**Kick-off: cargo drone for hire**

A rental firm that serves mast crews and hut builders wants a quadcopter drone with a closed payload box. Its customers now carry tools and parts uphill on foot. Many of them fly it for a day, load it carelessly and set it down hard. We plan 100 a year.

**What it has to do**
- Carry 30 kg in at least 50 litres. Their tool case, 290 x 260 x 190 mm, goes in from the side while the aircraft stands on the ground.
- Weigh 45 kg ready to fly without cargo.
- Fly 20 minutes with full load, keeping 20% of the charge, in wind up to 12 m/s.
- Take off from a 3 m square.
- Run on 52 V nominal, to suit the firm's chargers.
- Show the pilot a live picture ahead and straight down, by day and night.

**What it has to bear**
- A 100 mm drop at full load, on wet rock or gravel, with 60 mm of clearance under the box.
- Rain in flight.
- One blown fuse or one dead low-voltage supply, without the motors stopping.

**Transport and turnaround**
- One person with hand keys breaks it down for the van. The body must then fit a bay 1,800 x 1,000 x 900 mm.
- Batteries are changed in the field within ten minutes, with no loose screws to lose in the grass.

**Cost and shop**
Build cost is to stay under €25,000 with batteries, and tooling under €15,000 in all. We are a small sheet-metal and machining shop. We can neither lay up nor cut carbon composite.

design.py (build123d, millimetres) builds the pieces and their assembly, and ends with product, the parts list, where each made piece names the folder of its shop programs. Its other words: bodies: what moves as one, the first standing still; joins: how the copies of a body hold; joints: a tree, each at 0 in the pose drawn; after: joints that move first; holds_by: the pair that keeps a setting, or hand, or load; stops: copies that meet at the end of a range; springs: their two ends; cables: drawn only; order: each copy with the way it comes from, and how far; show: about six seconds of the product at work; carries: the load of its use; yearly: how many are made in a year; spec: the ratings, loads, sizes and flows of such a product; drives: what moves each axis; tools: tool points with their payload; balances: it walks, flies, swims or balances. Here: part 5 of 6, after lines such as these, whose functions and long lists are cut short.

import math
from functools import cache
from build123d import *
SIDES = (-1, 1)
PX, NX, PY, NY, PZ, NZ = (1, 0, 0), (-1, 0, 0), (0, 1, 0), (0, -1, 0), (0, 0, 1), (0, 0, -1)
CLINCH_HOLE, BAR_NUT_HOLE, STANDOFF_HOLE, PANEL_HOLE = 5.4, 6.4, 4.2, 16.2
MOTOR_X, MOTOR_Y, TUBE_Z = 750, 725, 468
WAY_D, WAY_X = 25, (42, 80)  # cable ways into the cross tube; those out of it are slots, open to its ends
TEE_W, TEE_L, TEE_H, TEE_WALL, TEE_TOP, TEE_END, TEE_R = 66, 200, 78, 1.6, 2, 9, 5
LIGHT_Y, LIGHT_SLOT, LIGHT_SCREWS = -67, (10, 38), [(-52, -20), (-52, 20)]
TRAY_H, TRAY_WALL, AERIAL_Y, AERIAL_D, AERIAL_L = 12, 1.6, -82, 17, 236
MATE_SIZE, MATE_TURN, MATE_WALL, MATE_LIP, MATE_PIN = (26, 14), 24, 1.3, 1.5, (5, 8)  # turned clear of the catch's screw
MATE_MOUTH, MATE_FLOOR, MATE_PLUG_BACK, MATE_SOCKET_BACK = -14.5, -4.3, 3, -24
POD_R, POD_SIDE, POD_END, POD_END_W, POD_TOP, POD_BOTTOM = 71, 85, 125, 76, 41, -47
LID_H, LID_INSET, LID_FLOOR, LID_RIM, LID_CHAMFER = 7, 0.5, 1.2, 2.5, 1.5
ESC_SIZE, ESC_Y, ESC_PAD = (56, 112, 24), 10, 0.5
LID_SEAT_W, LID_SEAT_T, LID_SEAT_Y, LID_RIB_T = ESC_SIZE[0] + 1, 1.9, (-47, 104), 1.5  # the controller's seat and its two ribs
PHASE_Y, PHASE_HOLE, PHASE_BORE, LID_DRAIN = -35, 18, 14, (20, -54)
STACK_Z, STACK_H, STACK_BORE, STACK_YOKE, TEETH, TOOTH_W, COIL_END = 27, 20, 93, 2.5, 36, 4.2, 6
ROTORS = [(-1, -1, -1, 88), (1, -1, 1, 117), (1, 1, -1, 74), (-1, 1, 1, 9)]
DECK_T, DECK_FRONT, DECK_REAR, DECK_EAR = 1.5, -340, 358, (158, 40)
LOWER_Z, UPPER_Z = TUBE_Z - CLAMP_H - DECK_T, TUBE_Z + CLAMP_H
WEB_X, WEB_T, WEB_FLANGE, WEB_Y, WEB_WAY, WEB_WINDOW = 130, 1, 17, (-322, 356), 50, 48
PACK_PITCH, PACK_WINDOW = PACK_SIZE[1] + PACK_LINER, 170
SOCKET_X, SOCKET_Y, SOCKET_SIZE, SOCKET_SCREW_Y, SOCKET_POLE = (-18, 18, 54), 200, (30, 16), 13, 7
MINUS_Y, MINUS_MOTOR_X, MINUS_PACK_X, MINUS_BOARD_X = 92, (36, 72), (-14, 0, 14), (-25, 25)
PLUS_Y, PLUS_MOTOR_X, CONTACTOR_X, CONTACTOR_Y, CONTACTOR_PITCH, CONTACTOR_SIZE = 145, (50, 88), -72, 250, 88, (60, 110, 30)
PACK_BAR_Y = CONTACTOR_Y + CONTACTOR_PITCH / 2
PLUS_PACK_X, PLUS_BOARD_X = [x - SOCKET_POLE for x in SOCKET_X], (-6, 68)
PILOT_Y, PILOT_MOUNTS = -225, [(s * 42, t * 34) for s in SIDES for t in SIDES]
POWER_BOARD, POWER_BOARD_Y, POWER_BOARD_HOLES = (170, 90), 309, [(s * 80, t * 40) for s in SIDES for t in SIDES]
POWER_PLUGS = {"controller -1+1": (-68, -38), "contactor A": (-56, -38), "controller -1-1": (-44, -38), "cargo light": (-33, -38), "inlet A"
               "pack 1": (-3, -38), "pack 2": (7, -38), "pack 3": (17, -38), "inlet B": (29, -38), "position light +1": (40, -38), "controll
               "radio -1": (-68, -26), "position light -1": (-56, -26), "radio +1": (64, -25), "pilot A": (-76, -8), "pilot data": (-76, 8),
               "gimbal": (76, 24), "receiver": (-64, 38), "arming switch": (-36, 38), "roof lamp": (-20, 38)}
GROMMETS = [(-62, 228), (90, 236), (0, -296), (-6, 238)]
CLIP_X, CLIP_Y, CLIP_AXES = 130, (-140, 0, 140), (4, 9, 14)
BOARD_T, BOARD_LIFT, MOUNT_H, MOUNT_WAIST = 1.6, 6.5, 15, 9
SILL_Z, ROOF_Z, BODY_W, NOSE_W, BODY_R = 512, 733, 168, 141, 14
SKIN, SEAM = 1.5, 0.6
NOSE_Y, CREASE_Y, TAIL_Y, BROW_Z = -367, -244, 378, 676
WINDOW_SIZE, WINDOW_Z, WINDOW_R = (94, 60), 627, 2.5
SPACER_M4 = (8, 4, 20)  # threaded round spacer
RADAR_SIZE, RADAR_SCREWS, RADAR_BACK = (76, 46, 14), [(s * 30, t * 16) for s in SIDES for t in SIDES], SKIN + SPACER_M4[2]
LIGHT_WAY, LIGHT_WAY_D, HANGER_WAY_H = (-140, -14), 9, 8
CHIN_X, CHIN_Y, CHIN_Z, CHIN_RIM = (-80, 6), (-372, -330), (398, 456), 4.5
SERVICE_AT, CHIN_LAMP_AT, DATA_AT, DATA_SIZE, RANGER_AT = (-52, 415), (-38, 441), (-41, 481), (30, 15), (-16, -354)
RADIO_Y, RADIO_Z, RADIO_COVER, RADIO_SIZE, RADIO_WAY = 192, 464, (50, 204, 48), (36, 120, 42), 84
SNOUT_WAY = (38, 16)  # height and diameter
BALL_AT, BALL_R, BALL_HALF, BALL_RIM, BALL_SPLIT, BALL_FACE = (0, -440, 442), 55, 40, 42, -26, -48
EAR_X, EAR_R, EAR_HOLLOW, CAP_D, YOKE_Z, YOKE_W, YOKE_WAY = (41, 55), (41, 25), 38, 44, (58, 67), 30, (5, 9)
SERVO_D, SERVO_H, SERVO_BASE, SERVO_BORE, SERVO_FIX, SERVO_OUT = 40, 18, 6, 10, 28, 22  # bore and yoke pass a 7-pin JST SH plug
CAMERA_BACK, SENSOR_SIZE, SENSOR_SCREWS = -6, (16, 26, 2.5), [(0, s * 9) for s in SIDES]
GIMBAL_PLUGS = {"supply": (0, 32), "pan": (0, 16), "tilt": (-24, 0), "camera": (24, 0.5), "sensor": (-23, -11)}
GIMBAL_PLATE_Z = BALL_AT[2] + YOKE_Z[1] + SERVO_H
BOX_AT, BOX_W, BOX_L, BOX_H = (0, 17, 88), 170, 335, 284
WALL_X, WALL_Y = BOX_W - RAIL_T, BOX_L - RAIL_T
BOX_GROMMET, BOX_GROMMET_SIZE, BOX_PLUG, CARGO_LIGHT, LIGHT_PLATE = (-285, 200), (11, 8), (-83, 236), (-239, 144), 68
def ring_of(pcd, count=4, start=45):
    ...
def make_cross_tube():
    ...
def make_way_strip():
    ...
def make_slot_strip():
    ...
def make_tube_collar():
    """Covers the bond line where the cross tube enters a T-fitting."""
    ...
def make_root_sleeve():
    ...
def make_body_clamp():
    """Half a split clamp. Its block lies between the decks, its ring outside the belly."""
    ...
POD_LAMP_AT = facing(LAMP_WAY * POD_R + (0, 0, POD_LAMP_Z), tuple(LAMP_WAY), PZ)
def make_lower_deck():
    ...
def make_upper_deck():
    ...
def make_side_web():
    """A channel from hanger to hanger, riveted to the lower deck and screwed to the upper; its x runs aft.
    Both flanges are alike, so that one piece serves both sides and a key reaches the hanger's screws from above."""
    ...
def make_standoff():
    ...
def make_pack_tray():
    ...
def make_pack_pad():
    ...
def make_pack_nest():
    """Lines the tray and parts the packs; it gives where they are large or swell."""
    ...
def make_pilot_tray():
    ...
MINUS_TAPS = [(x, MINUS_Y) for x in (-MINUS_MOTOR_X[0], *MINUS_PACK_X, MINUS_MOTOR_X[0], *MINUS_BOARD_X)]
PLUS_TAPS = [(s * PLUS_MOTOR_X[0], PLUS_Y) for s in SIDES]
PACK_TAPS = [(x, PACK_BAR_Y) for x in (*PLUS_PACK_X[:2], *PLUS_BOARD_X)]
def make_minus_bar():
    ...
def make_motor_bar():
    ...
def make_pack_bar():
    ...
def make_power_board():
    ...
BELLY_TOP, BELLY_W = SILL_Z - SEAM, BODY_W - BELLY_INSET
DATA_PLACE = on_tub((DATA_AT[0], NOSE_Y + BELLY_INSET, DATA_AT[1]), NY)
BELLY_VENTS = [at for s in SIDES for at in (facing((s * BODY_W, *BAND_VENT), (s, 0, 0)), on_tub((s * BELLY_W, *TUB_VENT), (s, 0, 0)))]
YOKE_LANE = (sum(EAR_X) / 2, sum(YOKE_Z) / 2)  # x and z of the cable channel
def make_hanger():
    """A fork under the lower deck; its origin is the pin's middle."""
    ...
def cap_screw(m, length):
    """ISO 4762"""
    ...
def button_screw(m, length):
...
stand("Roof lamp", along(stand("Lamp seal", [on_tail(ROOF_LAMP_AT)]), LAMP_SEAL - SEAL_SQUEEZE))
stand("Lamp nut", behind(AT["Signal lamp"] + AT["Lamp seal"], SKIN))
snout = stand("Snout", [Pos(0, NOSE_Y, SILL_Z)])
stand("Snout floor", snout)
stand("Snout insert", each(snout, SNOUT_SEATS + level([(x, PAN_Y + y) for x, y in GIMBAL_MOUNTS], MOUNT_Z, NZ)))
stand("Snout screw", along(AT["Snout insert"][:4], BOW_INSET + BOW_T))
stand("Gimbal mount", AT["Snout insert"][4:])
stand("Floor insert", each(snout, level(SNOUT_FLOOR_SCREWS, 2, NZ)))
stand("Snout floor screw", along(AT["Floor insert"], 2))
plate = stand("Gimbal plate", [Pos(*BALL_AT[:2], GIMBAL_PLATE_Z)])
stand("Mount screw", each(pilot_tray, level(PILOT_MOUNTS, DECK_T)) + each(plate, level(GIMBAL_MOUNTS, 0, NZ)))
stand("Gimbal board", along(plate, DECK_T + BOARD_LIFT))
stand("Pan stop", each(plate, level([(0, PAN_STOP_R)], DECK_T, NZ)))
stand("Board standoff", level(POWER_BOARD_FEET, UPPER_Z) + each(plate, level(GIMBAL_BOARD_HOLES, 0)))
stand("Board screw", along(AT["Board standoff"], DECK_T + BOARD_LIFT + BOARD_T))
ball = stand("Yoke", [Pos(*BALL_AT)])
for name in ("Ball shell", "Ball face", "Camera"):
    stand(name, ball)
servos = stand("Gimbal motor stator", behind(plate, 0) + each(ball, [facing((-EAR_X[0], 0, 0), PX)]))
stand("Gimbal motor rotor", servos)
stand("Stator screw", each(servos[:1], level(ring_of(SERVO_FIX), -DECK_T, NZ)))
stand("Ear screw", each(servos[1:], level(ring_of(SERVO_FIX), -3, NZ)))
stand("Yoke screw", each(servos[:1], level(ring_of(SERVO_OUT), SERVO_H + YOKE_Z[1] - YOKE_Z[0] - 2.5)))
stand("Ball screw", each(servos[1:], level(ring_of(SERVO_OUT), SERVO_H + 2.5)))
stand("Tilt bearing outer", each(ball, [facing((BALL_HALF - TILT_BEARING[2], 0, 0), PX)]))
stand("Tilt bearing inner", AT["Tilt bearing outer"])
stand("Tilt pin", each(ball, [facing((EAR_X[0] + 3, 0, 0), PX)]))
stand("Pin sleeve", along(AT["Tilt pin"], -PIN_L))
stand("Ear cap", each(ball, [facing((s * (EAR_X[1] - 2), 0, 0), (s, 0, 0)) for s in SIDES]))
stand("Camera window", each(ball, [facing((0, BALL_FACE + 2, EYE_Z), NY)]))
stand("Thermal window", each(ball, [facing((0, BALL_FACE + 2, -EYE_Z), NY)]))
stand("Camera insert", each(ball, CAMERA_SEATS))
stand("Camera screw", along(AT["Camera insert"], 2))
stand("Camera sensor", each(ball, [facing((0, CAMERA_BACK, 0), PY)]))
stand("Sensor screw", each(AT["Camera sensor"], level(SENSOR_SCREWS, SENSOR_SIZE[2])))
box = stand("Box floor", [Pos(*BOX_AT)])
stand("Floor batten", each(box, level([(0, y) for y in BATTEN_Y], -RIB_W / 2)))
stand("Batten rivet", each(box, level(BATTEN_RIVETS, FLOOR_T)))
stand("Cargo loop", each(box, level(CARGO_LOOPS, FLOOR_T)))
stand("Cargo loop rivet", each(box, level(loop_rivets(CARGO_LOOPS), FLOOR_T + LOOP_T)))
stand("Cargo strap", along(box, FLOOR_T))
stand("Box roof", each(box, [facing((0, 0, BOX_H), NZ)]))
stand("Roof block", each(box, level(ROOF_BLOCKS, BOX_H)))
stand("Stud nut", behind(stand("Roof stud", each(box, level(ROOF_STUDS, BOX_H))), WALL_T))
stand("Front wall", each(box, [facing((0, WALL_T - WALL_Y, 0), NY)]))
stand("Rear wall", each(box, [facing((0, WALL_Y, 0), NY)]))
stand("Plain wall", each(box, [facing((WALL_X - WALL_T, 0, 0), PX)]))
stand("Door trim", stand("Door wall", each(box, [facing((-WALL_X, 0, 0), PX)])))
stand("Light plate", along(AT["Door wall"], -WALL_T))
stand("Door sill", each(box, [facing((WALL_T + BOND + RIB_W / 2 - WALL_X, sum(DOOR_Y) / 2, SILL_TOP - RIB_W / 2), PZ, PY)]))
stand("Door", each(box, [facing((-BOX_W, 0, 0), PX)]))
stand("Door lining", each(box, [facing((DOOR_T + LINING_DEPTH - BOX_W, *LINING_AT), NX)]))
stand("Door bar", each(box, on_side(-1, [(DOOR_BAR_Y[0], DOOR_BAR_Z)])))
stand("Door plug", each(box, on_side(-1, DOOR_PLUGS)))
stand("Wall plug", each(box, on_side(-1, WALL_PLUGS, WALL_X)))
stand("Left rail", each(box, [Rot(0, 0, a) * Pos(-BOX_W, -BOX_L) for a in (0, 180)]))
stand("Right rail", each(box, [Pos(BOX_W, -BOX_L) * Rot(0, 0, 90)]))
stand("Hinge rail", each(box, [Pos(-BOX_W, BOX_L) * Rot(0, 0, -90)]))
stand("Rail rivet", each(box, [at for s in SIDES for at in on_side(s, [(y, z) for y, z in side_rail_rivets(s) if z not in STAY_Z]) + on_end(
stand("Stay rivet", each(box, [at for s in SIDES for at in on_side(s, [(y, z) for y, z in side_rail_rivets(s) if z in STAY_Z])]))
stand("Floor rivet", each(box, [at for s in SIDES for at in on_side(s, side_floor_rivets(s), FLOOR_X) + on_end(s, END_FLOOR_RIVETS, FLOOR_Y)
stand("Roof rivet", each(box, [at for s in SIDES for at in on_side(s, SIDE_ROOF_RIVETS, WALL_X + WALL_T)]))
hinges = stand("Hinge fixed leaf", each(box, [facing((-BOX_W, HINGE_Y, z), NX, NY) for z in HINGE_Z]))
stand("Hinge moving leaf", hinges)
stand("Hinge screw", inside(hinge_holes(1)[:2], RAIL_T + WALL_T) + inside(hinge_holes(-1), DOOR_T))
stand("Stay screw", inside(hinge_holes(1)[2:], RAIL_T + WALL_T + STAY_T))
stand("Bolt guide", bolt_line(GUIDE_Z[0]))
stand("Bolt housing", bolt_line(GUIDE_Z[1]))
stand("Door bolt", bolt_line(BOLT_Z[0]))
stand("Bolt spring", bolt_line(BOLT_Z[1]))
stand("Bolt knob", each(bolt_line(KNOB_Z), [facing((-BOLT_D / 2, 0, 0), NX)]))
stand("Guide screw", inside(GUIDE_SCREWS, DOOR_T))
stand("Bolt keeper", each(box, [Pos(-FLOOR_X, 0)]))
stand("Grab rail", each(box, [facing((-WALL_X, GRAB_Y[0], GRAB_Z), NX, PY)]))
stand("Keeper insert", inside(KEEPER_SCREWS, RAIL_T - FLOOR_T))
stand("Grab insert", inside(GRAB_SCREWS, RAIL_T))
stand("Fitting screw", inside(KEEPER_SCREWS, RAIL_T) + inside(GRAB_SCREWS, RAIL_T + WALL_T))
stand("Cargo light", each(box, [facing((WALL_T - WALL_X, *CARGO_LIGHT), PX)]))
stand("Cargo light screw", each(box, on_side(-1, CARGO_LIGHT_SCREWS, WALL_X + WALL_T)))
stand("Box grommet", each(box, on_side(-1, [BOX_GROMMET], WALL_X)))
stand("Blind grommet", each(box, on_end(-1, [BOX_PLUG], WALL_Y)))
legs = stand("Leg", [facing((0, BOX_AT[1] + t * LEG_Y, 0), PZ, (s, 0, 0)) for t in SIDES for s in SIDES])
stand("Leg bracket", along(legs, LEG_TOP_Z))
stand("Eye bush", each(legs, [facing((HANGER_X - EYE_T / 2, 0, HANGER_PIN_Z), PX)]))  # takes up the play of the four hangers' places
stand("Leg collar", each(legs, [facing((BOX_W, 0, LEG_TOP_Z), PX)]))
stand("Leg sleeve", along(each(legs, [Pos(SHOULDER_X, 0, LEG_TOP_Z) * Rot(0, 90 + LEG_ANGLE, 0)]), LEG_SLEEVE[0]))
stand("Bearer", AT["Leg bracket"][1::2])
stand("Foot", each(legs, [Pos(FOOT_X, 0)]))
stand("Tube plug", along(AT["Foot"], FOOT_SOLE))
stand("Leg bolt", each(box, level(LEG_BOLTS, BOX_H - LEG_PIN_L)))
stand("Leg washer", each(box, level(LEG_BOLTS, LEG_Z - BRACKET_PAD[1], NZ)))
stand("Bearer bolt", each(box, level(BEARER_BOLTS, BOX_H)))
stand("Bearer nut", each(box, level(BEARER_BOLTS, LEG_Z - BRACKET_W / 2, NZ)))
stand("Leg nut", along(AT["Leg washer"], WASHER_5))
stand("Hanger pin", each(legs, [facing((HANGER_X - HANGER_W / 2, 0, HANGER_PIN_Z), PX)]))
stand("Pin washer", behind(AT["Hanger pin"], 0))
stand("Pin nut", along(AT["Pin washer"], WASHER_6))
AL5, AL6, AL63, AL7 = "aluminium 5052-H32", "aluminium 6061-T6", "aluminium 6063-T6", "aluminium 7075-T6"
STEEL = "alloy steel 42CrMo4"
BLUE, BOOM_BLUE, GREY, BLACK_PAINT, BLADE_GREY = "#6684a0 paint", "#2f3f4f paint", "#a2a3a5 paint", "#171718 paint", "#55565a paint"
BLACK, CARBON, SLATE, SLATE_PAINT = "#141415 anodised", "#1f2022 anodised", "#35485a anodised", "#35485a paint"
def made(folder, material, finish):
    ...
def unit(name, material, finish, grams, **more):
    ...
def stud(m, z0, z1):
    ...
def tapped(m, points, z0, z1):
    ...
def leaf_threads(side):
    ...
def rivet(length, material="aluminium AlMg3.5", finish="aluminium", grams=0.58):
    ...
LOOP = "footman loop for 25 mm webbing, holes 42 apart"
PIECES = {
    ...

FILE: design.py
    "Sensor screw": {"bought": "ISO7380 M2.5x6", "finish": "stainless steel"},
    "Gimbal motor stator": unit("hollow-shaft gimbal motor 40 x 18 with bearings and magnetic encoder, 12 V, 0.1 N m", "copper on silicon steel", "copper", 38, threads=tapped(2.5, ring_of(SERVO_FIX), 0, 5)),
    "Gimbal motor rotor": unit("hollow-shaft gimbal motor 40 x 18 with bearings and magnetic encoder, 12 V, 0.1 N m", "aluminium and steel", BLACK, 26, threads=tapped(2.5, ring_of(SERVO_OUT), SERVO_H, SERVO_H - 4.5)),
    "Stator screw": {"bought": "ISO4762 M2.5x5", "finish": "stainless steel"},
    "Ear screw": {"bought": "ISO7380 M2.5x6", "finish": "stainless steel"},
    "Yoke screw": {"bought": "ISO4762 M2.5x10", "finish": "stainless steel"},
    "Ball screw": {"bought": "ISO7380 M2.5x6", "finish": "stainless steel"},
    "Tilt bearing outer": {"bought": "BEARING 6802"},
    "Tilt bearing inner": {"bought": "BEARING 6802"},
    "Tilt pin": made("tilt_pin", AL6, "aluminium"),
    "Pin sleeve": unit("nylon tube 11 x 9, cut to length", "polyamide", "white plastic", 0.4),
    "Ear cap": made("ear_cap", "PA12", GREY),
    "Camera window": made("camera_window", "acrylic", "#18222b plastic"),
    "Thermal window": unit("coated germanium window 38 x 22 x 2, 8 to 14 um", "germanium", "#18222b plastic", 7.8),
    "Camera insert": {"bought": "INSERT M3x5"},
    "Camera screw": {"bought": "ISO7380 M3x6", "finish": "stainless steel"},
    "Box floor": made("box_floor", AL5, BLACK_PAINT),
    "Floor batten": made("floor_batten", AL63, BLACK_PAINT),
    "Batten rivet": rivet(6),
    "Cargo loop": unit(LOOP, "stainless steel 304", "stainless steel", 5),
    "Cargo loop rivet": rivet(8),
    "Cargo strap": unit("webbing strap 25 x 1500 with cam buckle", "polyester webbing", "black fabric", 50, flexible=True),
    "Box roof": made("box_roof", AL5, "#2b2e32 paint"),
    "Roof block": made("roof_block", "PA12", BLACK_PAINT),
    "Roof stud": unit("lacing stud 10 x 14, M4 x 7, hexagon socket", "aluminium", "aluminium", 2.4, threads=[stud(4, 0, -7)]),
    "Stud nut": {"bought": "ISO10511 M4", "finish": "stainless steel"},
    "Front wall": made("front_wall", AL7, BLACK_PAINT),
    "Rear wall": made("rear_wall", AL7, BLACK_PAINT),
    "Plain wall": made("plain_wall", AL7, BLACK_PAINT),
    "Door wall": made("door_wall", AL7, BLACK_PAINT),
    "Door sill": made("door_sill", AL63, "aluminium"),
    "Door trim": unit("self-adhesive PVC edge trim, L section 7 x 2, cut to length", "soft PVC", "black plastic", 9, flexible=True),
    "Light plate": made("light_plate", AL5, "#6f7173 paint"),
    "Door": made("door", AL7, BLACK_PAINT),
    "Door lining": made("door_lining", AL5, "aluminium"),
    "Door bar": made("door_bar", "PA12", BLACK_PAINT),
    "Door plug": unit("rubber grommet, blind, for an 8 mm hole, 1 mm panel", "rubber", "black rubber", 0.4, flexible=True),
    "Wall plug": unit("rubber grommet, blind, for an 8 mm hole, 1 mm panel", "rubber", "black rubber", 0.4, flexible=True),
    "Left rail": made("left_rail", AL63, BLACK_PAINT),
    "Right rail": made("right_rail", AL63, BLACK_PAINT),
    "Hinge rail": made("hinge_rail", AL63, BLACK_PAINT),
    "Rail rivet": rivet(6),
    "Stay rivet": rivet(10, "stainless steel 304", "stainless steel", 1.5),
    "Floor rivet": rivet(6),
    "Roof rivet": rivet(6),
    "Hinge fixed leaf": unit("polymer door hinge 50 x 46, tapped M4 from the back", "glass-filled polyamide, steel pin", "black plastic", 14, threads=leaf_threads(-1)),
    "Hinge moving leaf": unit("polymer door hinge 50 x 46, tapped M4 from the back", "glass-filled polyamide", "black plastic", 8, threads=leaf_threads(1)),
    "Hinge screw": {"bought": "ISO7380 M4x6", "finish": "blackened steel"},
    "Stay screw": {"bought": "ISO7380 M4x10", "finish": "blackened steel"},
    "Bolt guide": made("bolt_guide", AL6, BLACK),
    "Bolt housing": made("bolt_housing", AL6, "aluminium"),
    "Door bolt": made("door_bolt", "stainless steel 303", "stainless steel"),
    "Bolt spring": made("bolt_spring", "stainless steel 304", "stainless steel"),
    "Bolt knob": unit("shoulder screw 4 x 6, M3, 12.9", "alloy steel 12.9", "blackened steel", 1.7, threads=[stud(3, 0, -7)]),
    "Guide screw": {"bought": "ISO7380 M3x6", "finish": "stainless steel"},
    "Bolt keeper": made("bolt_keeper", "PA12", BLACK_PAINT),
    "Grab rail": made("grab_rail", "PA12", BLACK_PAINT),
    "Keeper insert": {"bought": "INSERT M4x8"},
    "Grab insert": {"bought": "INSERT M4x8"},
    "Fitting screw": {"bought": "ISO7380 M4x8", "finish": "stainless steel"},
    "Cargo light": unit("LED cargo light 12 V 1 W", "polycarbonate", "white plastic", 10, threads=tapped(3, [(0, s * 25) for s in SIDES], 0, 7)),
    "Cargo light screw": {"bought": "ISO7380 M3x6", "finish": "blackened steel"},
    "Box grommet": unit("rubber grommet for an 11 mm hole, 11 x 8, 1 mm panel", "rubber", "black rubber", 0.5, flexible=True),
    "Blind grommet": unit("rubber grommet, blind, for a 16 mm hole, 1 mm panel", "rubber", "black rubber", 1, flexible=True),
    "Leg": made("leg", STEEL, BLACK_PAINT),
    "Leg bracket": made("leg_bracket", AL6, BLACK),
    "Eye bush": unit("polyurethane bush 8 x 14 x 10, 90 Shore A", "polyurethane rubber", "black rubber", 1.3),
    "Leg collar": made("leg_collar", AL6, "aluminium"),
    "Leg sleeve": unit("adhesive-lined heat-shrink sleeve 24/8, cut to length", "polyolefin", "black rubber", 6, flexible=True),
    "Bearer": made("bearer", STEEL, BLACK_PAINT),
    "Foot": made("foot", "foam", "#8e8e8e foam"),
    "Tube plug": made("tube_plug", "PA12", "white plastic"),
    "Leg bolt": unit("shoulder screw 6 x 30, M5, 12.9", "alloy steel 12.9", "blackened steel", 10.2, threads=[stud(5, 0, -9.5)]),
    "Leg washer": {"bought": "ISO7089 M5", "finish": "stainless steel"},
    "Bearer bolt": {"bought": "ISO4762 M5x35", "finish": "stainless steel"},
    "Bearer nut": {"bought": "ISO10511 M5", "finish": "stainless steel"},
    "Leg nut": {"bought": "ISO10511 M5", "finish": "stainless steel"},
    "Hanger pin": unit("shoulder screw 8 x 20, M6, ISO 7379, 12.9", "alloy steel 12.9", "stainless steel", 15.1, threads=[stud(6, 0, -11)]),
    "Pin washer": {"bought": "ISO7089 M6", "finish": "stainless steel"},
    "Pin nut": {"bought": "ISO10511 M6", "finish": "stainless steel"},
}


# ---------------------------------------------------------------- cables
# Power, phase and tap leads have one core. The others are sheathed, with both poles and their signals in one jacket, and are drawn as one
# The plugs on boards and units, and the ties that lace the leads to the standoffs, are left out

BEND = 3.2  # diameters
POWER_D, PHASE_D, DATA_D, THIN_D, PAIR_D, GIMBAL_D, TAP_D = 6.5, 4.5, 4, 3, 2.5, 1.8, 1.7
RED, DARK, YELLOW, PALE = "red rubber", "black rubber", "yellow rubber", "grey rubber"
MINUS_Z, PLUS_Z, SIGNAL_Z, THIN_Z = (TUBE_Z + z for z in (-4.5, 2.5, 8.2, -9.6))  # one above the other in tube and booms
LANE_Y, LANE_X = 11, MOTOR_X + 7  # beside the pins of the tube and the bolts of the booms
LUG_L, BOARD_TOP = LUG[0], upper_top + BOARD_LIFT + BOARD_T
LUG_WIRE_Z, SMALL_WIRE_Z = (bar_top + barrel / 2 + 0.1 for _, barrel in (LUG, SMALL_LUG))
ESC_TOP = POD_BOTTOM - LID_H + LID_SEAT_T + ESC_PAD + ESC_SIZE[2]
ESC_TERMINALS = {MINUS_Z: 58, PLUS_Z: 46, SIGNAL_Z: 34}
CABLES = []


def cable(d, finish, *corners):
    """Straight runs, bent at each corner. A corner is (x, y, z), with the body after it if that isn't the frame."""
    points, on = [Vector(*tuple(c)[:3]) for c in corners], [(*c, "frame")[3] for c in corners]
    ways = [(b - a).normalized() for a, b in zip(points, points[1:])]
    through = [(on[0], points[0], ways[0])]
    for body, corner, a, b in zip(on[1:], points[1:], ways, ways[1:]):
        half, r = math.acos(min(a.dot(b), 1)) / 2, BEND * d
        if half < 0.005:
            through.append((body, corner, a))
            continue
        crown = [(body, corner + (b - a).normalized() * r * (1 / math.cos(half) - 1), (a + b).normalized())] * (half > 0.45)
        through += [(body, corner - a * r * math.tan(half), a), *crown, (body, corner + b * r * math.tan(half), b)]
    through.append((on[-1], points[-1], ways[-1]))
    CABLES.append({"d": d, "finish": finish, "through": [[body, [round(v, 2) for v in at], [round(v, 3) for v in way]] for body, at, way in through]})


def within(frame, *points):
    return [tuple((frame * Pos(*point)).position) for point in points]


def plug(name, rise, pin=0):
    """Up from a plug of the power board."""
    x, y = POWER_PLUGS[name]
    return [(x + pin, POWER_BOARD_Y + y, BOARD_TOP + z) for z in (0, rise)]


def dive(name, grommet, seat, rise, z, pin=0):
    """From the power board, over and down through a grommet to the height z between the decks."""
    dx, dy = ring_of(9.2, 6, 0)[seat]
    x, y = GROMMETS[grommet][0] + dx, GROMMETS[grommet][1] + dy
    return [*plug(name, rise, pin), (x, y, BOARD_TOP + rise), (x, y, z)]


def way_x(sy):
    """The front motor's leads take the inner hole of the cross tube, the rear motor's the outer one."""
    return WAY_X[0] if sy < 0 else WAY_X[1] - 3


def to_pod(d, finish, sx, sy, z, *start):
    """Into the cross tube, along it and round the T-fitting to the socket; from the boom's plug along the boom and down to the controller."""
    x, y, end = sx * MOTOR_X + sy * (z - TUBE_Z) * math.tan(math.radians(MATE_TURN)), sy * LANE_Y, sy * (MOTOR_Y - ESC_TERMINALS[z])
    socket, back = (TEE_L / 2 + depth for depth in (MATE_SOCKET_BACK, MATE_PLUG_BACK))
    cable(d, finish, *start, (sx * way_x(sy), y, z), (x, y, z), (x, sy * socket, z))
    cable(d, finish, (x, sy * back, z), (x, sy * (back + 7), z), (sx * LANE_X, sy * (back + 30), z), (sx * LANE_X, end, z), (sx * LANE_X, end, TUBE_Z + ESC_TOP))


# packs to sockets, sockets to pack bar and minus bar; the thermistors to the power board
for k, (x, minus_x, seat, rise) in enumerate(zip(SOCKET_X, MINUS_PACK_X, (5, 0, 1), (41, 35, 29))):
    y, high = (k - 1) * PACK_PITCH + 30, PACK_TOP + 22
    for pole, finish in ((x - SOCKET_POLE, RED), (x + SOCKET_POLE, DARK)):
        cable(POWER_D, finish, (pole, y, PACK_TOP), (pole, y, high), (pole, SOCKET_Y, high), (pole, SOCKET_Y, UPPER_Z + 38))
    plus, minus, tails = x - SOCKET_POLE, x + SOCKET_POLE, UPPER_Z - 8
    cable(POWER_D, RED, (plus, SOCKET_Y, tails), (plus, SOCKET_Y, LUG_WIRE_Z), (plus, PACK_BAR_Y - LUG_L, LUG_WIRE_Z))
    cable(POWER_D, DARK, (minus, SOCKET_Y, tails), (minus, SOCKET_Y, LUG_WIRE_Z), (minus_x, PLUS_Y - 10, LUG_WIRE_Z), (minus_x, MINUS_Y + LUG_L, LUG_WIRE_Z))
    cable(GIMBAL_D, YELLOW, (x, y, PACK_TOP), (x, y, high), (x, SOCKET_Y, high), (x, SOCKET_Y, UPPER_Z + 38))
    cable(GIMBAL_D, YELLOW, *dive(f"pack {k + 1}", 3, seat, rise, 484), (x, SOCKET_Y + 16, 484), (x, SOCKET_Y, 484), (x, SOCKET_Y, tails))

# bars to controllers, controllers to windings and lamps
SIGNAL_DIVES = {(-1, -1): (0, 0, 35, 484), (-1, 1): (0, 2, 46, 476), (1, -1): (1, 3, 35, 484), (1, 1): (1, 1, 46, 476)}
for (sx, sy, _, _), pod, motor in zip(ROTORS, pods, motors):
    x, minus, plus = sx * way_x(sy), sx * MINUS_MOTOR_X[sy > 0], sx * PLUS_MOTOR_X[sy > 0]
    to_pod(POWER_D, DARK, sx, sy, MINUS_Z, (minus, MINUS_Y - LUG_L, LUG_WIRE_Z), (minus, 60, LUG_WIRE_Z), (x, 38, MINUS_Z))
    to_pod(POWER_D, RED, sx, sy, PLUS_Z, (plus, PLUS_Y - LUG_L, LUG_WIRE_Z), (plus, 111, LUG_WIRE_Z), (x, 82, PLUS_Z))
    lead = dive(f"controller {sx:+}{sy:+}", *SIGNAL_DIVES[sx, sy])
    to_pod(DATA_D, PALE, sx, sy, SIGNAL_Z, *lead, (lead[-1][0], 170, lead[-1][2]), (x, 100, lead[-1][2]), (x, 60, SIGNAL_Z))
    for u, finish in zip((-PHASE_D - 0.1, 0, PHASE_D + 0.1), (RED, YELLOW, DARK)):
        ring_z, ring_y = STACK_Z + STACK_H + 3.5, -math.sqrt(COIL_R[0] ** 2 - u * u)
        cable(PHASE_D, finish, *within(pod, (u, PHASE_Y, ESC_TOP)), *within(motor, (u, PHASE_Y, ring_z), (u, ring_y, ring_z)))
    back, near = within(POD_LAMP_AT, (0, 0, -10), (0, 0, 30 - POD_R))
    cable(PAIR_D, DARK, *within(pod, (*near[:2], ESC_TOP), near, back))

# radios, aerials and position lights
for s, tee in zip(SIDES, tees):
    radio_x, front, port_y, gap = s * (BELLY_W + RADIO_SIZE[2] / 2), RADIO_Y - RADIO_SIZE[1] / 2, RADIO_Y - RADIO_WAY, s * (WEB_X + 16)
    high, low, inner, outer = RADIO_Z + 2, RADIO_Z - 4, s * way_x(-1), s * way_x(1)
    lead = dive(f"radio {s:+}", s > 0, 3 if s < 0 else 0, 52, 484)
    cable(DATA_D, PALE, *lead, (lead[-1][0], 191, 484), (gap, 191, 484), (gap, port_y, high), (radio_x, port_y, high), (radio_x, front, high))
    cable(THIN_D, DARK, (radio_x, front, low), (radio_x, port_y, low), (gap, port_y, low), (gap, 77, low), (s * 112, 77, low), (s * 100, 54, 444), (inner, 54, 444), (inner, 36, THIN_Z),
          (inner, -LANE_Y, THIN_Z), (s * MOTOR_X, -LANE_Y, THIN_Z), (s * MOTOR_X, -45, THIN_Z), (s * MOTOR_X, -62, TUBE_Z - 30), (s * MOTOR_X, AERIAL_Y, TUBE_Z - 30),
          (s * MOTOR_X, AERIAL_Y, trays[0].position.Z + 9))
    lead, light_y = dive(f"position light {s:+}", s > 0, 4 if s < 0 else 5, 58, 492), s * (LIGHT_Y + 7)
    cable(PAIR_D, DARK, *lead, (s * 92, 150, 492), (s * 92, 100, 484), (s * 96, 62, 454), (outer, 46, 454), (outer, 34, THIN_Z), (outer, LANE_Y, THIN_Z),
          (s * (MOTOR_X + 6), LANE_Y, THIN_Z), (s * (MOTOR_X + 6), light_y, THIN_Z), (s * (MOTOR_X + TEE_W / 2 - TEE_WALL - 7), light_y, THIN_Z))

# the power board's two supplies and the contactor's two enables, each by a way of its own; the cargo light
for side, hole, (plus_seat, minus_seat), plus_x, minus_x, way in (("A", 3, (2, 3), PLUS_BOARD_X[0], MINUS_BOARD_X[0], [(-34, 222, 488), (-34, 170, 488)]),
                                                                      ("B", 1, (2, 4), PLUS_BOARD_X[1], MINUS_BOARD_X[1], [(76, 170, 492)])):
    barrel, tap_end = MINUS_Y + SMALL_LUG[0], PACK_BAR_Y - TAP_FUSE[0]
    cable(TAP_D, RED, *dive(f"inlet {side}", hole, plus_seat, 29, LUG_WIRE_Z, 1), (plus_x, tap_end - 8, LUG_WIRE_Z), (plus_x, tap_end, LUG_WIRE_Z))
    cable(TAP_D, DARK, *dive(f"inlet {side}", hole, minus_seat, 40, way[0][2], -1), *way, (minus_x, 150, 480), (minus_x, 136, 480), (minus_x, barrel + 7, SMALL_WIRE_Z), (minus_x, barrel, SMALL_WIRE_Z))
contactor_top = lower_top + CONTACTOR_SIZE[2]
cable(THIN_D, YELLOW, *dive("contactor A", 0, 1, 29, contactor_top))
cable(THIN_D, YELLOW, *dive("contactor B", 3, 4, 47, 476), (-50, CONTACTOR_Y, 476), (-50, CONTACTOR_Y, contactor_top))
wall_x, (grommet_y, grommet_z), (light_y, light_z) = -BOX_W - 4, BOX_GROMMET, CARGO_LIGHT
cable(PAIR_D, DARK, *dive("cargo light", 0, 5, 40, 492), (-60, 150, 492), (-60, 60, 484), (-60, 35, 484), (-60, 35, 423), (*LIGHT_WAY, 423), (*LIGHT_WAY, 392),
      *within(box[0], (wall_x - 2, -20, BOX_H + 4), (wall_x, -30, BOX_H - 22), (wall_x, -85, 247), (wall_x, -208, 231), (wall_x - 8, grommet_y + 12, grommet_z + 14),
              (wall_x - 8, grommet_y, grommet_z), (10 - WALL_X, grommet_y, grommet_z), (5 - WALL_X, grommet_y + 25, light_z + 20), (5 - WALL_X, light_y - 9, light_z + 20)))

# the tail's roof
for name, d, part, below in (("receiver", DATA_D, "GNSS antenna", 10), ("arming switch", THIN_D, "Arming switch", 26), ("roof lamp", PAIR_D, "Roof lamp", 12)):
    cable(d, DARK, *plug(name, 70), *within(AT[part][0], (0, 0, -below - 50), (0, 0, -below)))

# forward beside the packs, to flight controller and gimbal
side_z, pilot_z, pilot_front = upper_top + CLIP_AXES[0], pilot_tray[0].position.Z + DECK_T + 8, PILOT_Y - 47
for name, s, rise, seat, y in (("pilot A", -1, 52, 0, -204), ("pilot data", -1, 60, 1, -194), ("pilot B", 1, 52, 1, -204), ("pilot telemetry", 1, 60, 2, -194)):
    lead, z = plug(name, rise), upper_top + CLIP_AXES[seat]
    cable(DATA_D, PALE, *lead, (s * CLIP_X, 260, lead[1][2]), (s * CLIP_X, 200, z), (s * CLIP_X, y + 35, z), (s * 70, y, pilot_z), (s * 24, y, pilot_z))
lead, way_z, gimbal_top = plug("gimbal", 44), SILL_Z + SNOUT_WAY[0], GIMBAL_PLATE_Z + DECK_T + BOARD_LIFT + BOARD_T
at = lambda x, y, z: (x, BALL_AT[1] + y, z)
cable(DATA_D, PALE, *lead, (CLIP_X, 260, lead[1][2]), (CLIP_X, 200, side_z), (CLIP_X, -240, side_z), (60, -320, way_z), (0, -325, way_z), at(*GIMBAL_PLUGS["supply"], way_z), at(*GIMBAL_PLUGS["supply"], gimbal_top))

# flight controller to radar and chin
cable(THIN_D, DARK, (16, pilot_front, pilot_z), (16, -308, pilot_z), (0, -308, WINDOW_Z), (0, NOSE_Y + RADAR_BACK, WINDOW_Z))
(data_x, data_z), (lamp_x, lamp_z), (service_x, service_z) = DATA_AT, CHIN_LAMP_AT, SERVICE_AT
for dx, dy, z, rest in ((-4.2, 0, data_z, [(data_x, -322, data_z), *within(DATA_PLACE, (0, 0, -12))]),
                        (0, 4, lamp_z, [(lamp_x, -335, lamp_z), (lamp_x, CHIN_Y[0] + 12, lamp_z)]),
                        (-1.7, -4, 421, [(-22, -338, 421), (service_x, -342, service_z), (service_x, CHIN_Y[0] + SKIN + 7.5, service_z)]),
                        (1.7, -4, 427, [(*RANGER_AT, 427), (*RANGER_AT, CHIN_Z[0] + SKIN + 16)])):
    x, y = GROMMETS[2][0] + dx, GROMMETS[2][1] + dy
    cable(THIN_D, DARK, (x, pilot_front, pilot_z - dy), (x, y, pilot_z - dy), (x, y, z), *rest)

# in the gimbal: the leads to tilt motor, camera and its sensor twist in the hollow shafts
wall_y = (SERVO_BORE - GIMBAL_D) / 2
cable(GIMBAL_D, YELLOW, *(at(*GIMBAL_PLUGS["pan"], gimbal_top + z) for z in (0, 13)), at(0, wall_y, gimbal_top + 13), at(0, wall_y, GIMBAL_PLATE_Z - 3))
(lane_x, lane_z), z, sensor_y = YOKE_LANE, BALL_AT[2], CAMERA_BACK + SENSOR_SIZE[2] / 2
for name, s, dy, rise, body, rest in (("tilt", -1, 0, 13, "yoke", [(-38, 0), (-31, wall_y)]), ("camera", 1, -1, 13, "ball", [(33, -1), (24, -1), (24, -15), (16, -15)]),
                                      ("sensor", 1, 1, 19, "ball", [(33, 1), (21, 1), (13, sensor_y), (SENSOR_SIZE[0] / 2, sensor_y)])):
    (x, y), shaft = GIMBAL_PLUGS[name], s * 1.2
    on_yoke = [at(u, dy, z + v) for u, v in ((shaft, YOKE_Z[1] + 3), (shaft, lane_z), (s * (lane_x - 5), lane_z), (s * lane_x, lane_z - 5), (s * lane_x, 0), (s * 40, 0))]
    cable(GIMBAL_D, DARK, at(x, y, gimbal_top), at(x, y, gimbal_top + rise), at(shaft, dy, gimbal_top + rise), at(shaft, dy, GIMBAL_PLATE_Z + 2),
          *[(*p, "yoke") for p in on_yoke], *[(*at(u, v, z), body) for u, v in rest])

# ---------------------------------------------------------------- bodies, joins and order of assembly


def copies(name, *numbers):
    return [f"{name}-{k}" for k in numbers or range(1, len(AT[name]) + 1)]


def share(name, k, of):
    """The copies that belong to the k-th of so many like units."""
    count = len(AT[name]) // of
    return copies(name, *range((k - 1) * count + 1, k * count + 1))


def place_of(copy):
    name, _, number = copy.rpartition("-")
    return AT[name][int(number) - 1]


def axis_of(copy, sign=1):
    return tuple(round(sign * v, 4) + 0.0 for v in place_of(copy).z_axis.direction)


def put(names, way=PZ, travel=60):
    return {"put": copies(names) if names in list(AT) else list(names), "from": way, "travel": travel}


def fit(names, travel=30, sign=1):
    """Steps that bring copies in along their own axes."""
    names = copies(names) if isinstance(names, str) else names
    return [put([n for n in names if axis_of(n, sign) == way], way, travel) for way in dict.fromkeys(axis_of(n, sign) for n in names)]


def slip(names, *path):
    return {"put": names, "path": path}


def group(name, first, *steps):
    flat = [step for some in steps for step in (some if isinstance(some, list) else [some])]
    return {"group": name, "steps": [{"put": [first]}, *flat]}


def handed(stem, k, per=1):
    """The pod, or the two blades, of rotor k."""
    hand = HANDS[k - 1]
    before = HANDS[:k - 1].count(hand) * per
    return copies(f"{stem} {'CW' if hand > 0 else 'CCW'}", *range(before + 1, before + per + 1))


def paired(first, second, how):
    """Joins the copies of first to those of second, which share them out evenly."""
    first, second = (copies(n) if isinstance(n, str) else n for n in (first, second))
    return [[a, second[k * len(second) // len(first)], how] for k, a in enumerate(first)]


FOUR = (1, 2, 3, 4)
PODS = [handed("Pod", k)[0] for k in FOUR]
BLADES = [blade for k in FOUR for blade in handed("Blade", k, 2)]
TURNING = ("Bell", "Magnet ring", "Motor shaft", "Motor bearing inner", "Inner spacer", "Shaft retainer", "Shaft screw", "Hub", "Hub plate", "Hub screw", "Pivot screw", "Pivot washer", "Pivot nut", "Blade washer")
BODIES = {
    "frame": ["Lower deck-1"],
    **{f"rotor {k}": [copy for name in TURNING for copy in share(name, k, 4)] for k in FOUR},
    **{f"blade {k}": [blade, f"Blade bush-{k}"] for k, blade in enumerate(BLADES, 1)},
    "yoke": ["Yoke-1", "Gimbal motor rotor-1", "Gimbal motor stator-2", "Tilt pin-1", "Pin sleeve-1", "Tilt bearing inner-1", *copies("Yoke screw"), *copies("Ear screw"), *copies("Ear cap")],
    "ball": ["Ball shell-1", "Ball face-1", "Camera-1", "Gimbal motor rotor-2", "Tilt bearing outer-1",
             *(copy for name in ("Ball screw", "Camera window", "Thermal window", "Camera insert", "Camera screw", "Camera sensor", "Sensor screw") for copy in copies(name))],
    "door": ["Door-1", "Door lining-1", "Door bar-1", "Bolt guide-1", "Bolt housing-1", "Bolt spring-1", *copies("Door plug"), *copies("Hinge moving leaf"), *copies("Hinge screw")[2:], *copies("Guide screw")],
    "bolt": ["Door bolt-1", "Bolt knob-1"],
}

JOINS = [
    *(join for first, second in (
        # self-clinching nuts and standoffs hold by an undercut that the sheet flows into; they are drawn plain
        ("Motor shaft", "Bell"), ("Bow clinch nut", "Hatch bow"), ("Lug clinch nut", [*copies("Nose plate") * 2, *copies("Sill lug")]), ("Board standoff", ["Upper deck-1", "Gimbal plate-1"]),
        ("Web nut", "Side web"), ("Hatch receptacle", "Hatch bow"), ("Pan stop", "Gimbal plate"), ("Boom dowel", "Boom coupling"), ("Eye bush", "Leg bracket"),
        ("Bar nut", [f"{bar}-1" for bar, taps in (("Minus bar", MINUS_TAPS), ("Motor bar", PLUS_TAPS), ("Pack bar", PACK_TAPS)) for _ in taps]),
        # knurled inserts are melted in, not pressed cold
        ("Snout insert", "Snout"), ("Floor insert", "Snout"), ("Camera insert", "Ball face"), ("Keeper insert", "Bolt keeper"), ("Grab insert", "Grab rail"),
        # transition fits with retaining compound, drawn at the nominal size; shoulders, circlip and end screw take the thrust
        ("Motor bearing outer", "Motor base"), ("Motor bearing inner", "Motor shaft"), ("Tilt bearing inner", "Tilt pin"))
      for join in paired(first, second, "press")),
    *(join for first, second in (
        ("Root sleeve", "Cross tube"), ("T fitting", "Cross tube"), ("Stator stack", "Motor base"), ("Magnet ring", "Bell"), ("Pod lamp", PODS), ("Blade bush", BLADES),
        *((share("Boom coupling", k, 2), "Boom") for k in (1, 2)), ("Tip lug", share("Boom coupling", 2, 2)), ("Nose window", "Nose"), ("Sight glass", "Hatch roof"), ("Chin", "Belly"),
        ("Hatch bow", ["Nose-1", "Tail-1"]), ("Nose plate", "Nose"), ("Sill lug", "Tail"), ("Hatch rib", "Hatch roof"), ("Antenna plinth", "Tail"), ("Switch plinth", "Tail"),
        ("Pack pad", "Pack tray"), ("Camera window", "Ball face"), ("Ball face", "Ball shell"), ("Ear cap", "Yoke"), ("Tilt pin", "Yoke"), ("Pin sleeve", "Tilt pin"),
        ("Tilt bearing outer", "Ball shell"), ("Tube plug", "Leg"), ("Floor batten", "Box floor"), ("Way strip", "Cross tube"), ("Cable clip", "Upper deck"),
        ("Slot strip", "Cross tube"), ("Tube collar", "Cross tube"), ("Connector holder", share("Boom coupling", 1, 2)), ("Boom plug", "Connector holder"), ("Bar sleeve", "Motor bar"),
        ("Hatch gasket", "Hatch bow"), ("Door sill", "Door wall"), ("Door trim", "Door wall"), ("Light plate", "Door wall"), ("Door wall", "Box floor"),
        ("Leg", "Leg bracket"), ("Leg bracket", "Bearer"), ("Leg sleeve", "Leg"),
        ("Pack nest", "Pack pad"), ("Thermal window", "Ball face"), ("Door lining", "Door"), ("Door bar", "Door"), ("Roof block", "Box roof"), ("Leg collar", "Leg"))
      for join in paired(first, second, "glue")),
    *paired("Foot", "Tube plug", "overmould"),
    # each pack strap is buckled over all three packs
    *([strap, pack, "tie"] for strap in copies("Pack strap") for pack in copies("Pack", 1, 3)),
    *([strap, loop, "tie"] for loops, straps in (("Deck loop", "Pack strap"), ("Cargo loop", "Cargo strap")) for loop, strap, _ in paired(loops, straps, "tie")),
    *(join for first, second in (
        ("Deck grommet", "Upper deck"), ("Phase grommet", PODS), ("Pod vent", PODS), ("Fuse cover", "Pack"), ("Box grommet", "Door wall"), ("Blind grommet", "Front wall"), ("Circlip", "Motor base"), ("Door plug", "Door"), ("Wall plug", "Door wall"),
        ("Vent plug", ["Chin-1", *copies("Belly") * len(BELLY_VENTS), *copies("Radio cover", 1, 1, 2, 2)]))
      for join in paired(first, second, "snap")),
]


def arm_steps(k):
    """Motor and pod k are built aside. Both couplings are bolted on while a straight driver reaches their screws.
    The boom is bonded in last, on a fixture that holds the motor upright."""
    mine = lambda name: share(name, k, 4)
    sy = ROTORS[k - 1][1]
    out, back, (low, high) = (0, sy, 0), (0, -sy, 0), (copies("Motor bearing outer", j) + copies("Motor bearing inner", j) for j in (2 * k - 1, 2 * k))
    return [
        group(f"bell {k}", f"Bell-{k}", put(mine("Motor shaft"), PZ, 90), put(mine("Magnet ring"), NZ)),
        group(f"motor {k}", f"Motor base-{k}", put(mine("Stator stack") + mine("Stator winding")), put(high, NZ, 70), put(mine("Outer spacer"), NZ), put(mine("Inner spacer"), NZ), put(low, NZ),
              put(mine("Circlip"), NZ), put([f"@bell {k}"], PZ, 80), put(mine("Shaft retainer"), NZ), fit(mine("Shaft screw"))),
        group(f"tip coupling {k}", f"Boom coupling-{k + 4}", put(copies("Boom dowel", k + 4), out, 30), put(mine("Tip lug"))),
        group(f"pod {k}", PODS[k - 1], fit(mine("Pod lamp")), fit(mine("Pod vent"), 15), fit(mine("Earth screw")), put(mine("Phase grommet")), put([f"@motor {k}"]), put(mine("Motor screw"), NZ, 110),
              put([f"@tip coupling {k}"], back), fit(share("Flange screw", k + 4, 8), 110)),
        group(f"lid {k}", f"Pod lid-{k}", put(mine("Thermal pad")), put(mine("Motor controller")), fit(mine("Controller screw"))),
        group(f"root coupling {k}", f"Boom coupling-{k}", put(copies("Boom dowel", k), back, 30), put(mine("Connector holder"), back, 30), put(mine("Boom plug"), back, 30)),
        put([f"@root coupling {k}"], out), fit(share("Flange screw", k, 8), 110),
        put(mine("Boom"), out, 100), fit(copies("Boom bolt", k), 80), fit(copies("Boom nut", k)), put(mine("Boom catch")), fit(mine("Catch screw")),
        put([f"@pod {k}"], out, 100), fit(copies("Boom bolt", k + 4), 80), fit(copies("Boom nut", k + 4)), put([f"@lid {k}"], NZ), fit(mine("Lid screw"))]


def propeller_steps(k):
    mine = lambda name: share(name, k, 4)
    return [
        *(group(f"blade {j}", BLADES[j - 1], put(copies("Blade bush", j))) for j in (2 * k - 1, 2 * k)),
        group(f"propeller {k}", f"Hub-{k}", put(mine("Blade washer")[::2]), put([f"@blade {2 * k - 1}"]), put([f"@blade {2 * k}"]), put(mine("Blade washer")[1::2]), put(mine("Hub plate")),
              fit(mine("Pivot screw"), 45), fit(mine("Pivot washer")), fit(mine("Pivot nut"))),
        put([f"@propeller {k}"]), fit(mine("Hub screw"), 50)]


def tee_steps(k):
    """The leads are drawn through the bare cross tube first, and hang out of its slots. The T-fitting is bonded over them, level on a fixture;
    they are then pulled out of its open underside, ended in the sockets, and these are screwed in."""
    s = SIDES[k - 1]
    light = slip([f"Position light-{k}"], (-6 * s, 0, 0), (0, 0, -80))
    sockets = [step for j, (sx, sy, _, _) in zip(FOUR, ROTORS) if sx == s
               for step in (slip(copies("Boom socket", j), (0, -20 * sy, 0), (0, 0, -80)), *fit(share("Float screw", j, 4)))]
    return [group(f"tee {k}", f"T fitting-{k}", light, fit(share("Light screw", k, 2))), put(copies("Tube collar", k), (s, 0, 0), 80), put([f"@tee {k}"], (s, 0, 0), 80),
            *fit(copies("Tee pin", k), 90), *sockets]


def tray_steps(k):
    return [group(f"tray {k}", f"Aerial tray-{k}", put(copies("Aerial", k), NZ), fit(copies("Aerial nut", k))), put([f"@tray {k}"], NZ), fit(share("Tray screw", k, 2))]


def web_steps(k):
    """A side web with its nuts, and the two hangers under it."""
    s, inboard = SIDES[k - 1], -20 * SIDES[k - 1]
    screws = [copy for copy in copies("Hanger screw") if place_of(copy).position.X * s > 0]
    return [group(f"web {k}", f"Side web-{k}", slip(share("Web nut", k, 2), (0, 0, -10), (inboard, 0, 0))), put([f"@web {k}"]), *fit(share("Web rivet", k, 2), 15),
            put(copies("Hanger", k, k + 2), NZ), slip(screws, (0, 0, 16), (inboard, 0, 0), (0, 0, 90))]


def bar_nuts(taps):
    return [copy for copy in copies("Bar nut") if place_of(copy).position.Y == taps[0][1]]


def leg_frame(k):
    """A bearer and its two brackets."""
    return group(f"leg frame {k}", f"Bearer-{k}", put(copies("Leg bracket", 2 * k - 1), NX), put(copies("Leg bracket", 2 * k), PX),
                 put(copies("Eye bush", 2 * k - 1), NX), put(copies("Eye bush", 2 * k), PX))


CHASSIS = [
    {"put": ["Lower deck-1"]}, *web_steps(1), *web_steps(2), fit("Belly spacer"), fit("Spacer screw"), put("Standoff"), fit("Lower deck screw"),
    put("Bar insulator"), fit("Insulator screw"), put("Contactor"), fit("Contactor screw"),
    group("minus bar", "Minus bar-1", fit(bar_nuts(MINUS_TAPS))), group("motor bar", "Motor bar-1", put("Bar sleeve", PX, 150), fit(bar_nuts(PLUS_TAPS))),
    group("pack bar", "Pack bar-1", fit(bar_nuts(PACK_TAPS))), put(["@minus bar"]), put(["@motor bar"]), put(["@pack bar"]), fit("Pole screw"),
    group("cross tube", "Cross tube-1", put("Way strip", PY), put(copies("Slot strip", 1, 2), NX), put(copies("Slot strip", 3, 4), PX), fit(copies("Root sleeve", 2), 660)),
    put(share("Body clamp", 1, 2)), put(["@cross tube"], PX, 1000), fit(copies("Root sleeve", 1), 660), put(share("Body clamp", 2, 2)), fit("Root bolt", 90), fit("Root nut"),
    *tee_steps(1), *tee_steps(2), put("Cable lug"), put("Small lug"), put("Tap fuse"), fit("Terminal screw"),
    group("pilot", "Pilot tray-1", put("Flight controller"), fit("Pilot screw")),
    group("upper deck", "Upper deck-1", put(share("Board standoff", 1, 2), NZ), put("Deck loop"), fit("Deck loop rivet", 15), put(copies("Pack socket") + copies("Contact cap"), NZ), fit("Socket screw"),
          put("Deck grommet"), put("Cable clip"),
          put("Pilot mount"), fit("Mount nut"), put(["@pilot"]), fit(share("Mount screw", 1, 2)), put("Power board"), fit(share("Board screw", 1, 2))),
    put(["@upper deck"]), fit("Web screw"), put("Pack tray"), fit("Upper deck screw"), put("Pack pad"), put("Pack nest"), fit("Clamp washer"), fit("Clamp bolt", 100), fit("Clamp nut")]

BELLY = [
    group("chin", "Chin-1", slip(["Service socket-1"], (0, 14, 0), (0, 0, 20), (0, 66, 0)), fit("Socket nut"), fit("Signal lamp"), fit(copies("Lamp nut", 1)), slip(["Rangefinder-1"], (0, 0, 16), (0, 40, 0)), fit("Chin screw")),
    group("belly", "Belly-1", put(["@chin"], NY), fit("Data socket"), fit("Data socket nut", 80), fit("Radio"), fit("Radio screw"), fit("Radio cover", 60), fit("Radio cover screw"), fit("Vent plug", 15)),
    put(["@belly"], NZ, 130), fit("Belly screw")]

CANOPY = [
    *(group(f"bow {k}", f"Hatch bow-{k}", fit(share("Bow clinch nut", k, 2)), fit(share("Hatch receptacle", k, 2))) for k in (1, 2)),
    *(group(f"lug {k}", f"Sill lug-{k}", fit(copies("Lug clinch nut", k + 2))) for k in (1, 2)), group("nose plate", "Nose plate-1", fit(copies("Lug clinch nut", 1, 2))),
    group("antenna", "Antenna plinth-1", fit("GNSS antenna"), fit("Antenna nut")), group("switch", "Switch plinth-1", fit("Arming switch", 40), fit("Switch nut", 40)),
    group("tail", "Tail-1", put(["@lug 1"], NZ), put(["@lug 2"], NZ), put(["@bow 2"], NY), put(copies("Hatch gasket", 2)),
          put(["@antenna"]), put(["@switch"]), fit("Lamp seal"), fit("Roof lamp"), fit(copies("Lamp nut", 2))),
    put(["@tail"], PZ, 100), fit(copies("Sill screw", 3, 4, 7, 8)),
    group("pan motor", "Gimbal plate-1", put(share("Board standoff", 2, 2), NZ), put("Pan stop"), put(["Gimbal motor stator-1", "Gimbal motor rotor-1"], NZ), fit("Stator screw"), put("Gimbal board"), fit(share("Board screw", 2, 2))),
    group("ball face", "Ball face-1", fit("Camera insert"), fit("Camera window"), fit("Thermal window"), put("Camera", PY), fit("Camera screw"),
          fit("Camera sensor"), fit("Sensor screw")),
    group("ball", "Ball shell-1", put(["Gimbal motor stator-2", "Gimbal motor rotor-2"], NX), fit("Ball screw", 15), put(["Tilt bearing outer-1", "Tilt bearing inner-1"], PX), put(["@ball face"], NY)),
    group("snout", "Snout-1", fit("Snout insert", 15), fit("Floor insert"), fit("Gimbal mount"), put(["@pan motor"], NZ), fit(share("Mount screw", 2, 2)), put("Snout floor", NZ), fit("Snout floor screw"),
          put("Yoke", NZ), fit("Yoke screw"), put(["@ball"], NZ, 110), fit("Ear screw"), fit("Tilt pin"), fit("Pin sleeve"), fit("Ear cap")),
    group("radar", "Radar bracket-1", fit("Radar"), fit("Radar screw"), put("Radar spacer", NY), fit("Bracket screw")),
    group("nose", "Nose-1", put(["@nose plate"], NZ, 90), put("Nose window", PY, 140), put(["@snout"], NY), fit("Snout screw"), put(["@radar"], PY, 140), fit("Face screw"), put(["@bow 1"], PY),
          put(copies("Hatch gasket", 1))),
    put(["@nose"], PZ, 140), fit(copies("Sill screw", 1, 2, 5, 6))]

BOX = [
    leg_frame(1), leg_frame(2),
    group("door wall", "Door wall-1", put("Box grommet", NX), fit("Wall plug"), put("Door sill", PX), put("Door trim", PX), put("Light plate", NX), fit("Cargo light"), fit("Cargo light screw")),
    group("grab rail", "Grab rail-1", fit("Grab insert")), group("keeper", "Bolt keeper-1", fit("Keeper insert")),
    group("floor", "Box floor-1", put("Floor batten", NZ), fit("Batten rivet", 15), put("Cargo loop"), fit("Cargo loop rivet", 15), {"put": copies("Cargo strap"), "in_place": "threaded"},
          put(["@keeper"], NX, 30), fit(share("Fitting screw", 1, 2))),
    group("bolt", "Bolt housing-1", put("Bolt spring", NZ, 80), put("Door bolt", NZ), fit("Bolt knob"), put("Bolt guide", NZ, 80)),
    group("door", "Door-1", fit("Door plug"), put("Door lining", PX), put("Door bar", NX), put(["@bolt"], NX, 30), fit("Guide screw"),
          put(copies("Hinge fixed leaf") + copies("Hinge moving leaf"), NX, 20), fit(copies("Hinge screw")[2:])),
    *(group(f"foot {k}", f"Tube plug-{k}", put(copies("Foot", k), NZ, 80)) for k in FOUR),  # moulded over its plug
    *(group(f"leg {k}", f"Leg-{k}", {"put": copies("Leg sleeve", k), "in_place": "threaded"}, put(copies("Leg collar", k), (-SIDES[(k - 1) % 2], 0, 0)), put([f"@foot {k}"], NZ, 80)) for k in FOUR),
    group("box", "Box roof-1", fit("Roof stud", 15), fit("Stud nut", 30), put("Roof block"), put(["@leg frame 1"], NZ), put(["@leg frame 2"], NZ), fit("Bearer bolt", 50), fit("Bearer nut"),
          put("Plain wall", NZ), put(["@door wall"], NZ), fit("Roof rivet"), put("Front wall", NZ), put("Rear wall", NZ), put("Blind grommet", NY),
          put(copies("Left rail", 1), NX), put(copies("Left rail", 2), PX), put("Right rail", PX), put("Hinge rail", NX), fit("Rail rivet", 15), fit("Stay rivet", 15),
          [put([f"@leg {k}"], (SIDES[(k - 1) % 2], 0, 0), 70) for k in FOUR], fit("Leg bolt", 50), fit("Leg washer"), fit("Leg nut"),
          put(["@door"], NX, 25), fit(copies("Hinge screw", 1, 2)), fit("Stay screw"), put(["@grab rail"], NX, 30), fit(share("Fitting screw", 2, 2)), put(["@floor"], NZ), fit("Floor rivet", 15)),
    put(["@box"], NZ), fit("Hanger pin", 40), fit("Pin washer"), fit("Pin nut")]

PACKS = [
    *(group(f"pack {k}", f"Pack-{k}", put(copies("Fuse", k)), fit(share("Fuse screw", k, 3)), put(copies("Fuse cover", k))) for k in (1, 2, 3)),
    *(put([f"@pack {k}"], PZ, 240) for k in (1, 2, 3)), {"put": copies("Pack strap"), "in_place": "threaded"}, put("Pack plug"),
    group("hatch", "Hatch roof-1", put("Sight glass", NZ), put("Hatch rib", NZ), put("Hatch side", NZ), fit("Hatch rivet")), put(["@hatch"], PZ, 240), fit("Hatch screw")]

STAGES = [*CHASSIS, *tray_steps(1), *tray_steps(2), *(step for k in FOUR for step in arm_steps(k)), *BELLY, *CANOPY, *BOX, *PACKS, *(step for k in FOUR for step in propeller_steps(k))]
ORDER = [step for stage in STAGES for step in (stage if isinstance(stage, list) else [stage])]


if __name__ == "__main__":
    assembly = Compound(children=[
        *[at * make_lower_deck() for at in AT["Lower deck"]],  # Lower deck
        *[at * make_upper_deck() for at in AT["Upper deck"]],  # Upper deck
        *[at * make_side_web() for at in AT["Side web"]],  # Side web
        *[at * blind_rivet(DECK_T + WEB_T) for at in AT["Web rivet"]],  # Web rivet
        *[at * clinch_nut(3, STANDOFF_HOLE, 6.3, 1.5) for at in AT["Web nut"]],  # Web nut
        *[at * button_screw(3, 6) for at in AT["Web screw"]],  # Web screw
        *[at * make_standoff() for at in AT["Standoff"]],  # Standoff
        *[at * button_screw(4, 10) for at in AT["Lower deck screw"]],  # Lower deck screw
        *[at * button_screw(4, 10) for at in AT["Upper deck screw"]],  # Upper deck screw
        *[at * plain_ring(*SPACER_M4) for at in AT["Belly spacer"]],  # Belly spacer
        *[at * button_screw(4, 8) for at in AT["Spacer screw"]],  # Spacer screw
        *[at * make_hanger() for at in AT["Hanger"]],  # Hanger
        *[at * button_screw(5, 12) for at in AT["Hanger screw"]],  # Hanger screw
        *[at * make_cross_tube() for at in AT["Cross tube"]],  # Cross tube
        *[at * make_way_strip() for at in AT["Way strip"]],  # Way strip
        *[at * make_slot_strip() for at in AT["Slot strip"]],  # Slot strip
        *[at * make_tube_collar() for at in AT["Tube collar"]],  # Tube collar
        *[at * make_root_sleeve() for at in AT["Root sleeve"]],  # Root sleeve
        *[at * make_body_clamp() for at in AT["Body clamp"]],  # Body clamp
        *[at * plain_ring(10, 5.3, WASHER_5) for at in AT["Clamp washer"]],  # Clamp washer
        *[at * cap_screw(5, 90) for at in AT["Clamp bolt"]],  # Clamp bolt
        *[at * lock_nut(5) for at in AT["Clamp nut"]],  # Clamp nut
        *[at * cap_screw(6, 80) for at in AT["Root bolt"]],  # Root bolt
        *[at * lock_nut(6) for at in AT["Root nut"]],  # Root nut
        *[at * make_insulator() for at in AT["Bar insulator"]],  # Bar insulator
        *[at * button_screw(5, 6) for at in AT["Insulator screw"]],  # Insulator screw
        *[at * make_contactor() for at in AT["Contactor"]],  # Contactor
        *[at * button_screw(4, 8) for at in AT["Contactor screw"]],  # Contactor screw
        *[at * cap_screw(8, 14) for at in AT["Pole screw"]],  # Pole screw
        *[at * make_minus_bar() for at in AT["Minus bar"]],  # Minus bar
        *[at * make_motor_bar() for at in AT["Motor bar"]],  # Motor bar
        *[at * make_bar_sleeve() for at in AT["Bar sleeve"]],  # Bar sleeve
        *[at * make_pack_bar() for at in AT["Pack bar"]],  # Pack bar
        *[at * make_fuse() for at in AT["Fuse"]],  # Fuse
        *[at * lug_of(*TAP_FUSE) for at in AT["Tap fuse"]],  # Tap fuse
        *[at * clinch_nut(5, BAR_NUT_HOLE, 8.7) for at in AT["Bar nut"]],  # Bar nut
        *[at * lug_of(*LUG) for at in AT["Cable lug"]],  # Cable lug
        *[at * lug_of(*SMALL_LUG) for at in AT["Small lug"]],  # Small lug
        *[at * button_screw(5, 10) for at in AT["Terminal screw"]],  # Terminal screw
        *[at * button_screw(5, 8) for at in AT["Fuse screw"]],  # Fuse screw
        *[at * make_pack_socket() for at in AT["Pack socket"]],  # Pack socket
        *[at * make_pack_plug() for at in AT["Pack plug"]],  # Pack plug
        *[at * make_contact_cap() for at in AT["Contact cap"]],  # Contact cap
        *[at * button_screw(3, 6) for at in AT["Socket screw"]],  # Socket screw
        *[at * make_cable_clip() for at in AT["Cable clip"]],  # Cable clip
        *[at * grommet(20, 15, DECK_T) for at in AT["Deck grommet"]],  # Deck grommet
        *[at * make_power_board() for at in AT["Power board"]],  # Power board
        *[at * plain_ring(STANDOFF_HOLE, 3, DECK_T + BOARD_LIFT) for at in AT["Board standoff"]],  # Board standoff
        *[at * button_screw(3, 6) for at in AT["Board screw"]],  # Board screw
        *[at * rubber_mount(MOUNT_WAIST) for at in AT["Pilot mount"]],  # Pilot mount
        *[at * lock_nut(4) for at in AT["Mount nut"]],  # Mount nut
        *[at * button_screw(4, 5) for at in AT["Mount screw"]],  # Mount screw
        *[at * make_pilot_tray() for at in AT["Pilot tray"]],  # Pilot tray
        *[at * make_flight_controller() for at in AT["Flight controller"]],  # Flight controller
        *[at * button_screw(3, 6) for at in AT["Pilot screw"]],  # Pilot screw
        *[at * make_pack_tray() for at in AT["Pack tray"]],  # Pack tray
        *[at * make_pack_pad() for at in AT["Pack pad"]],  # Pack pad
        *[at * make_pack_nest() for at in AT["Pack nest"]],  # Pack nest
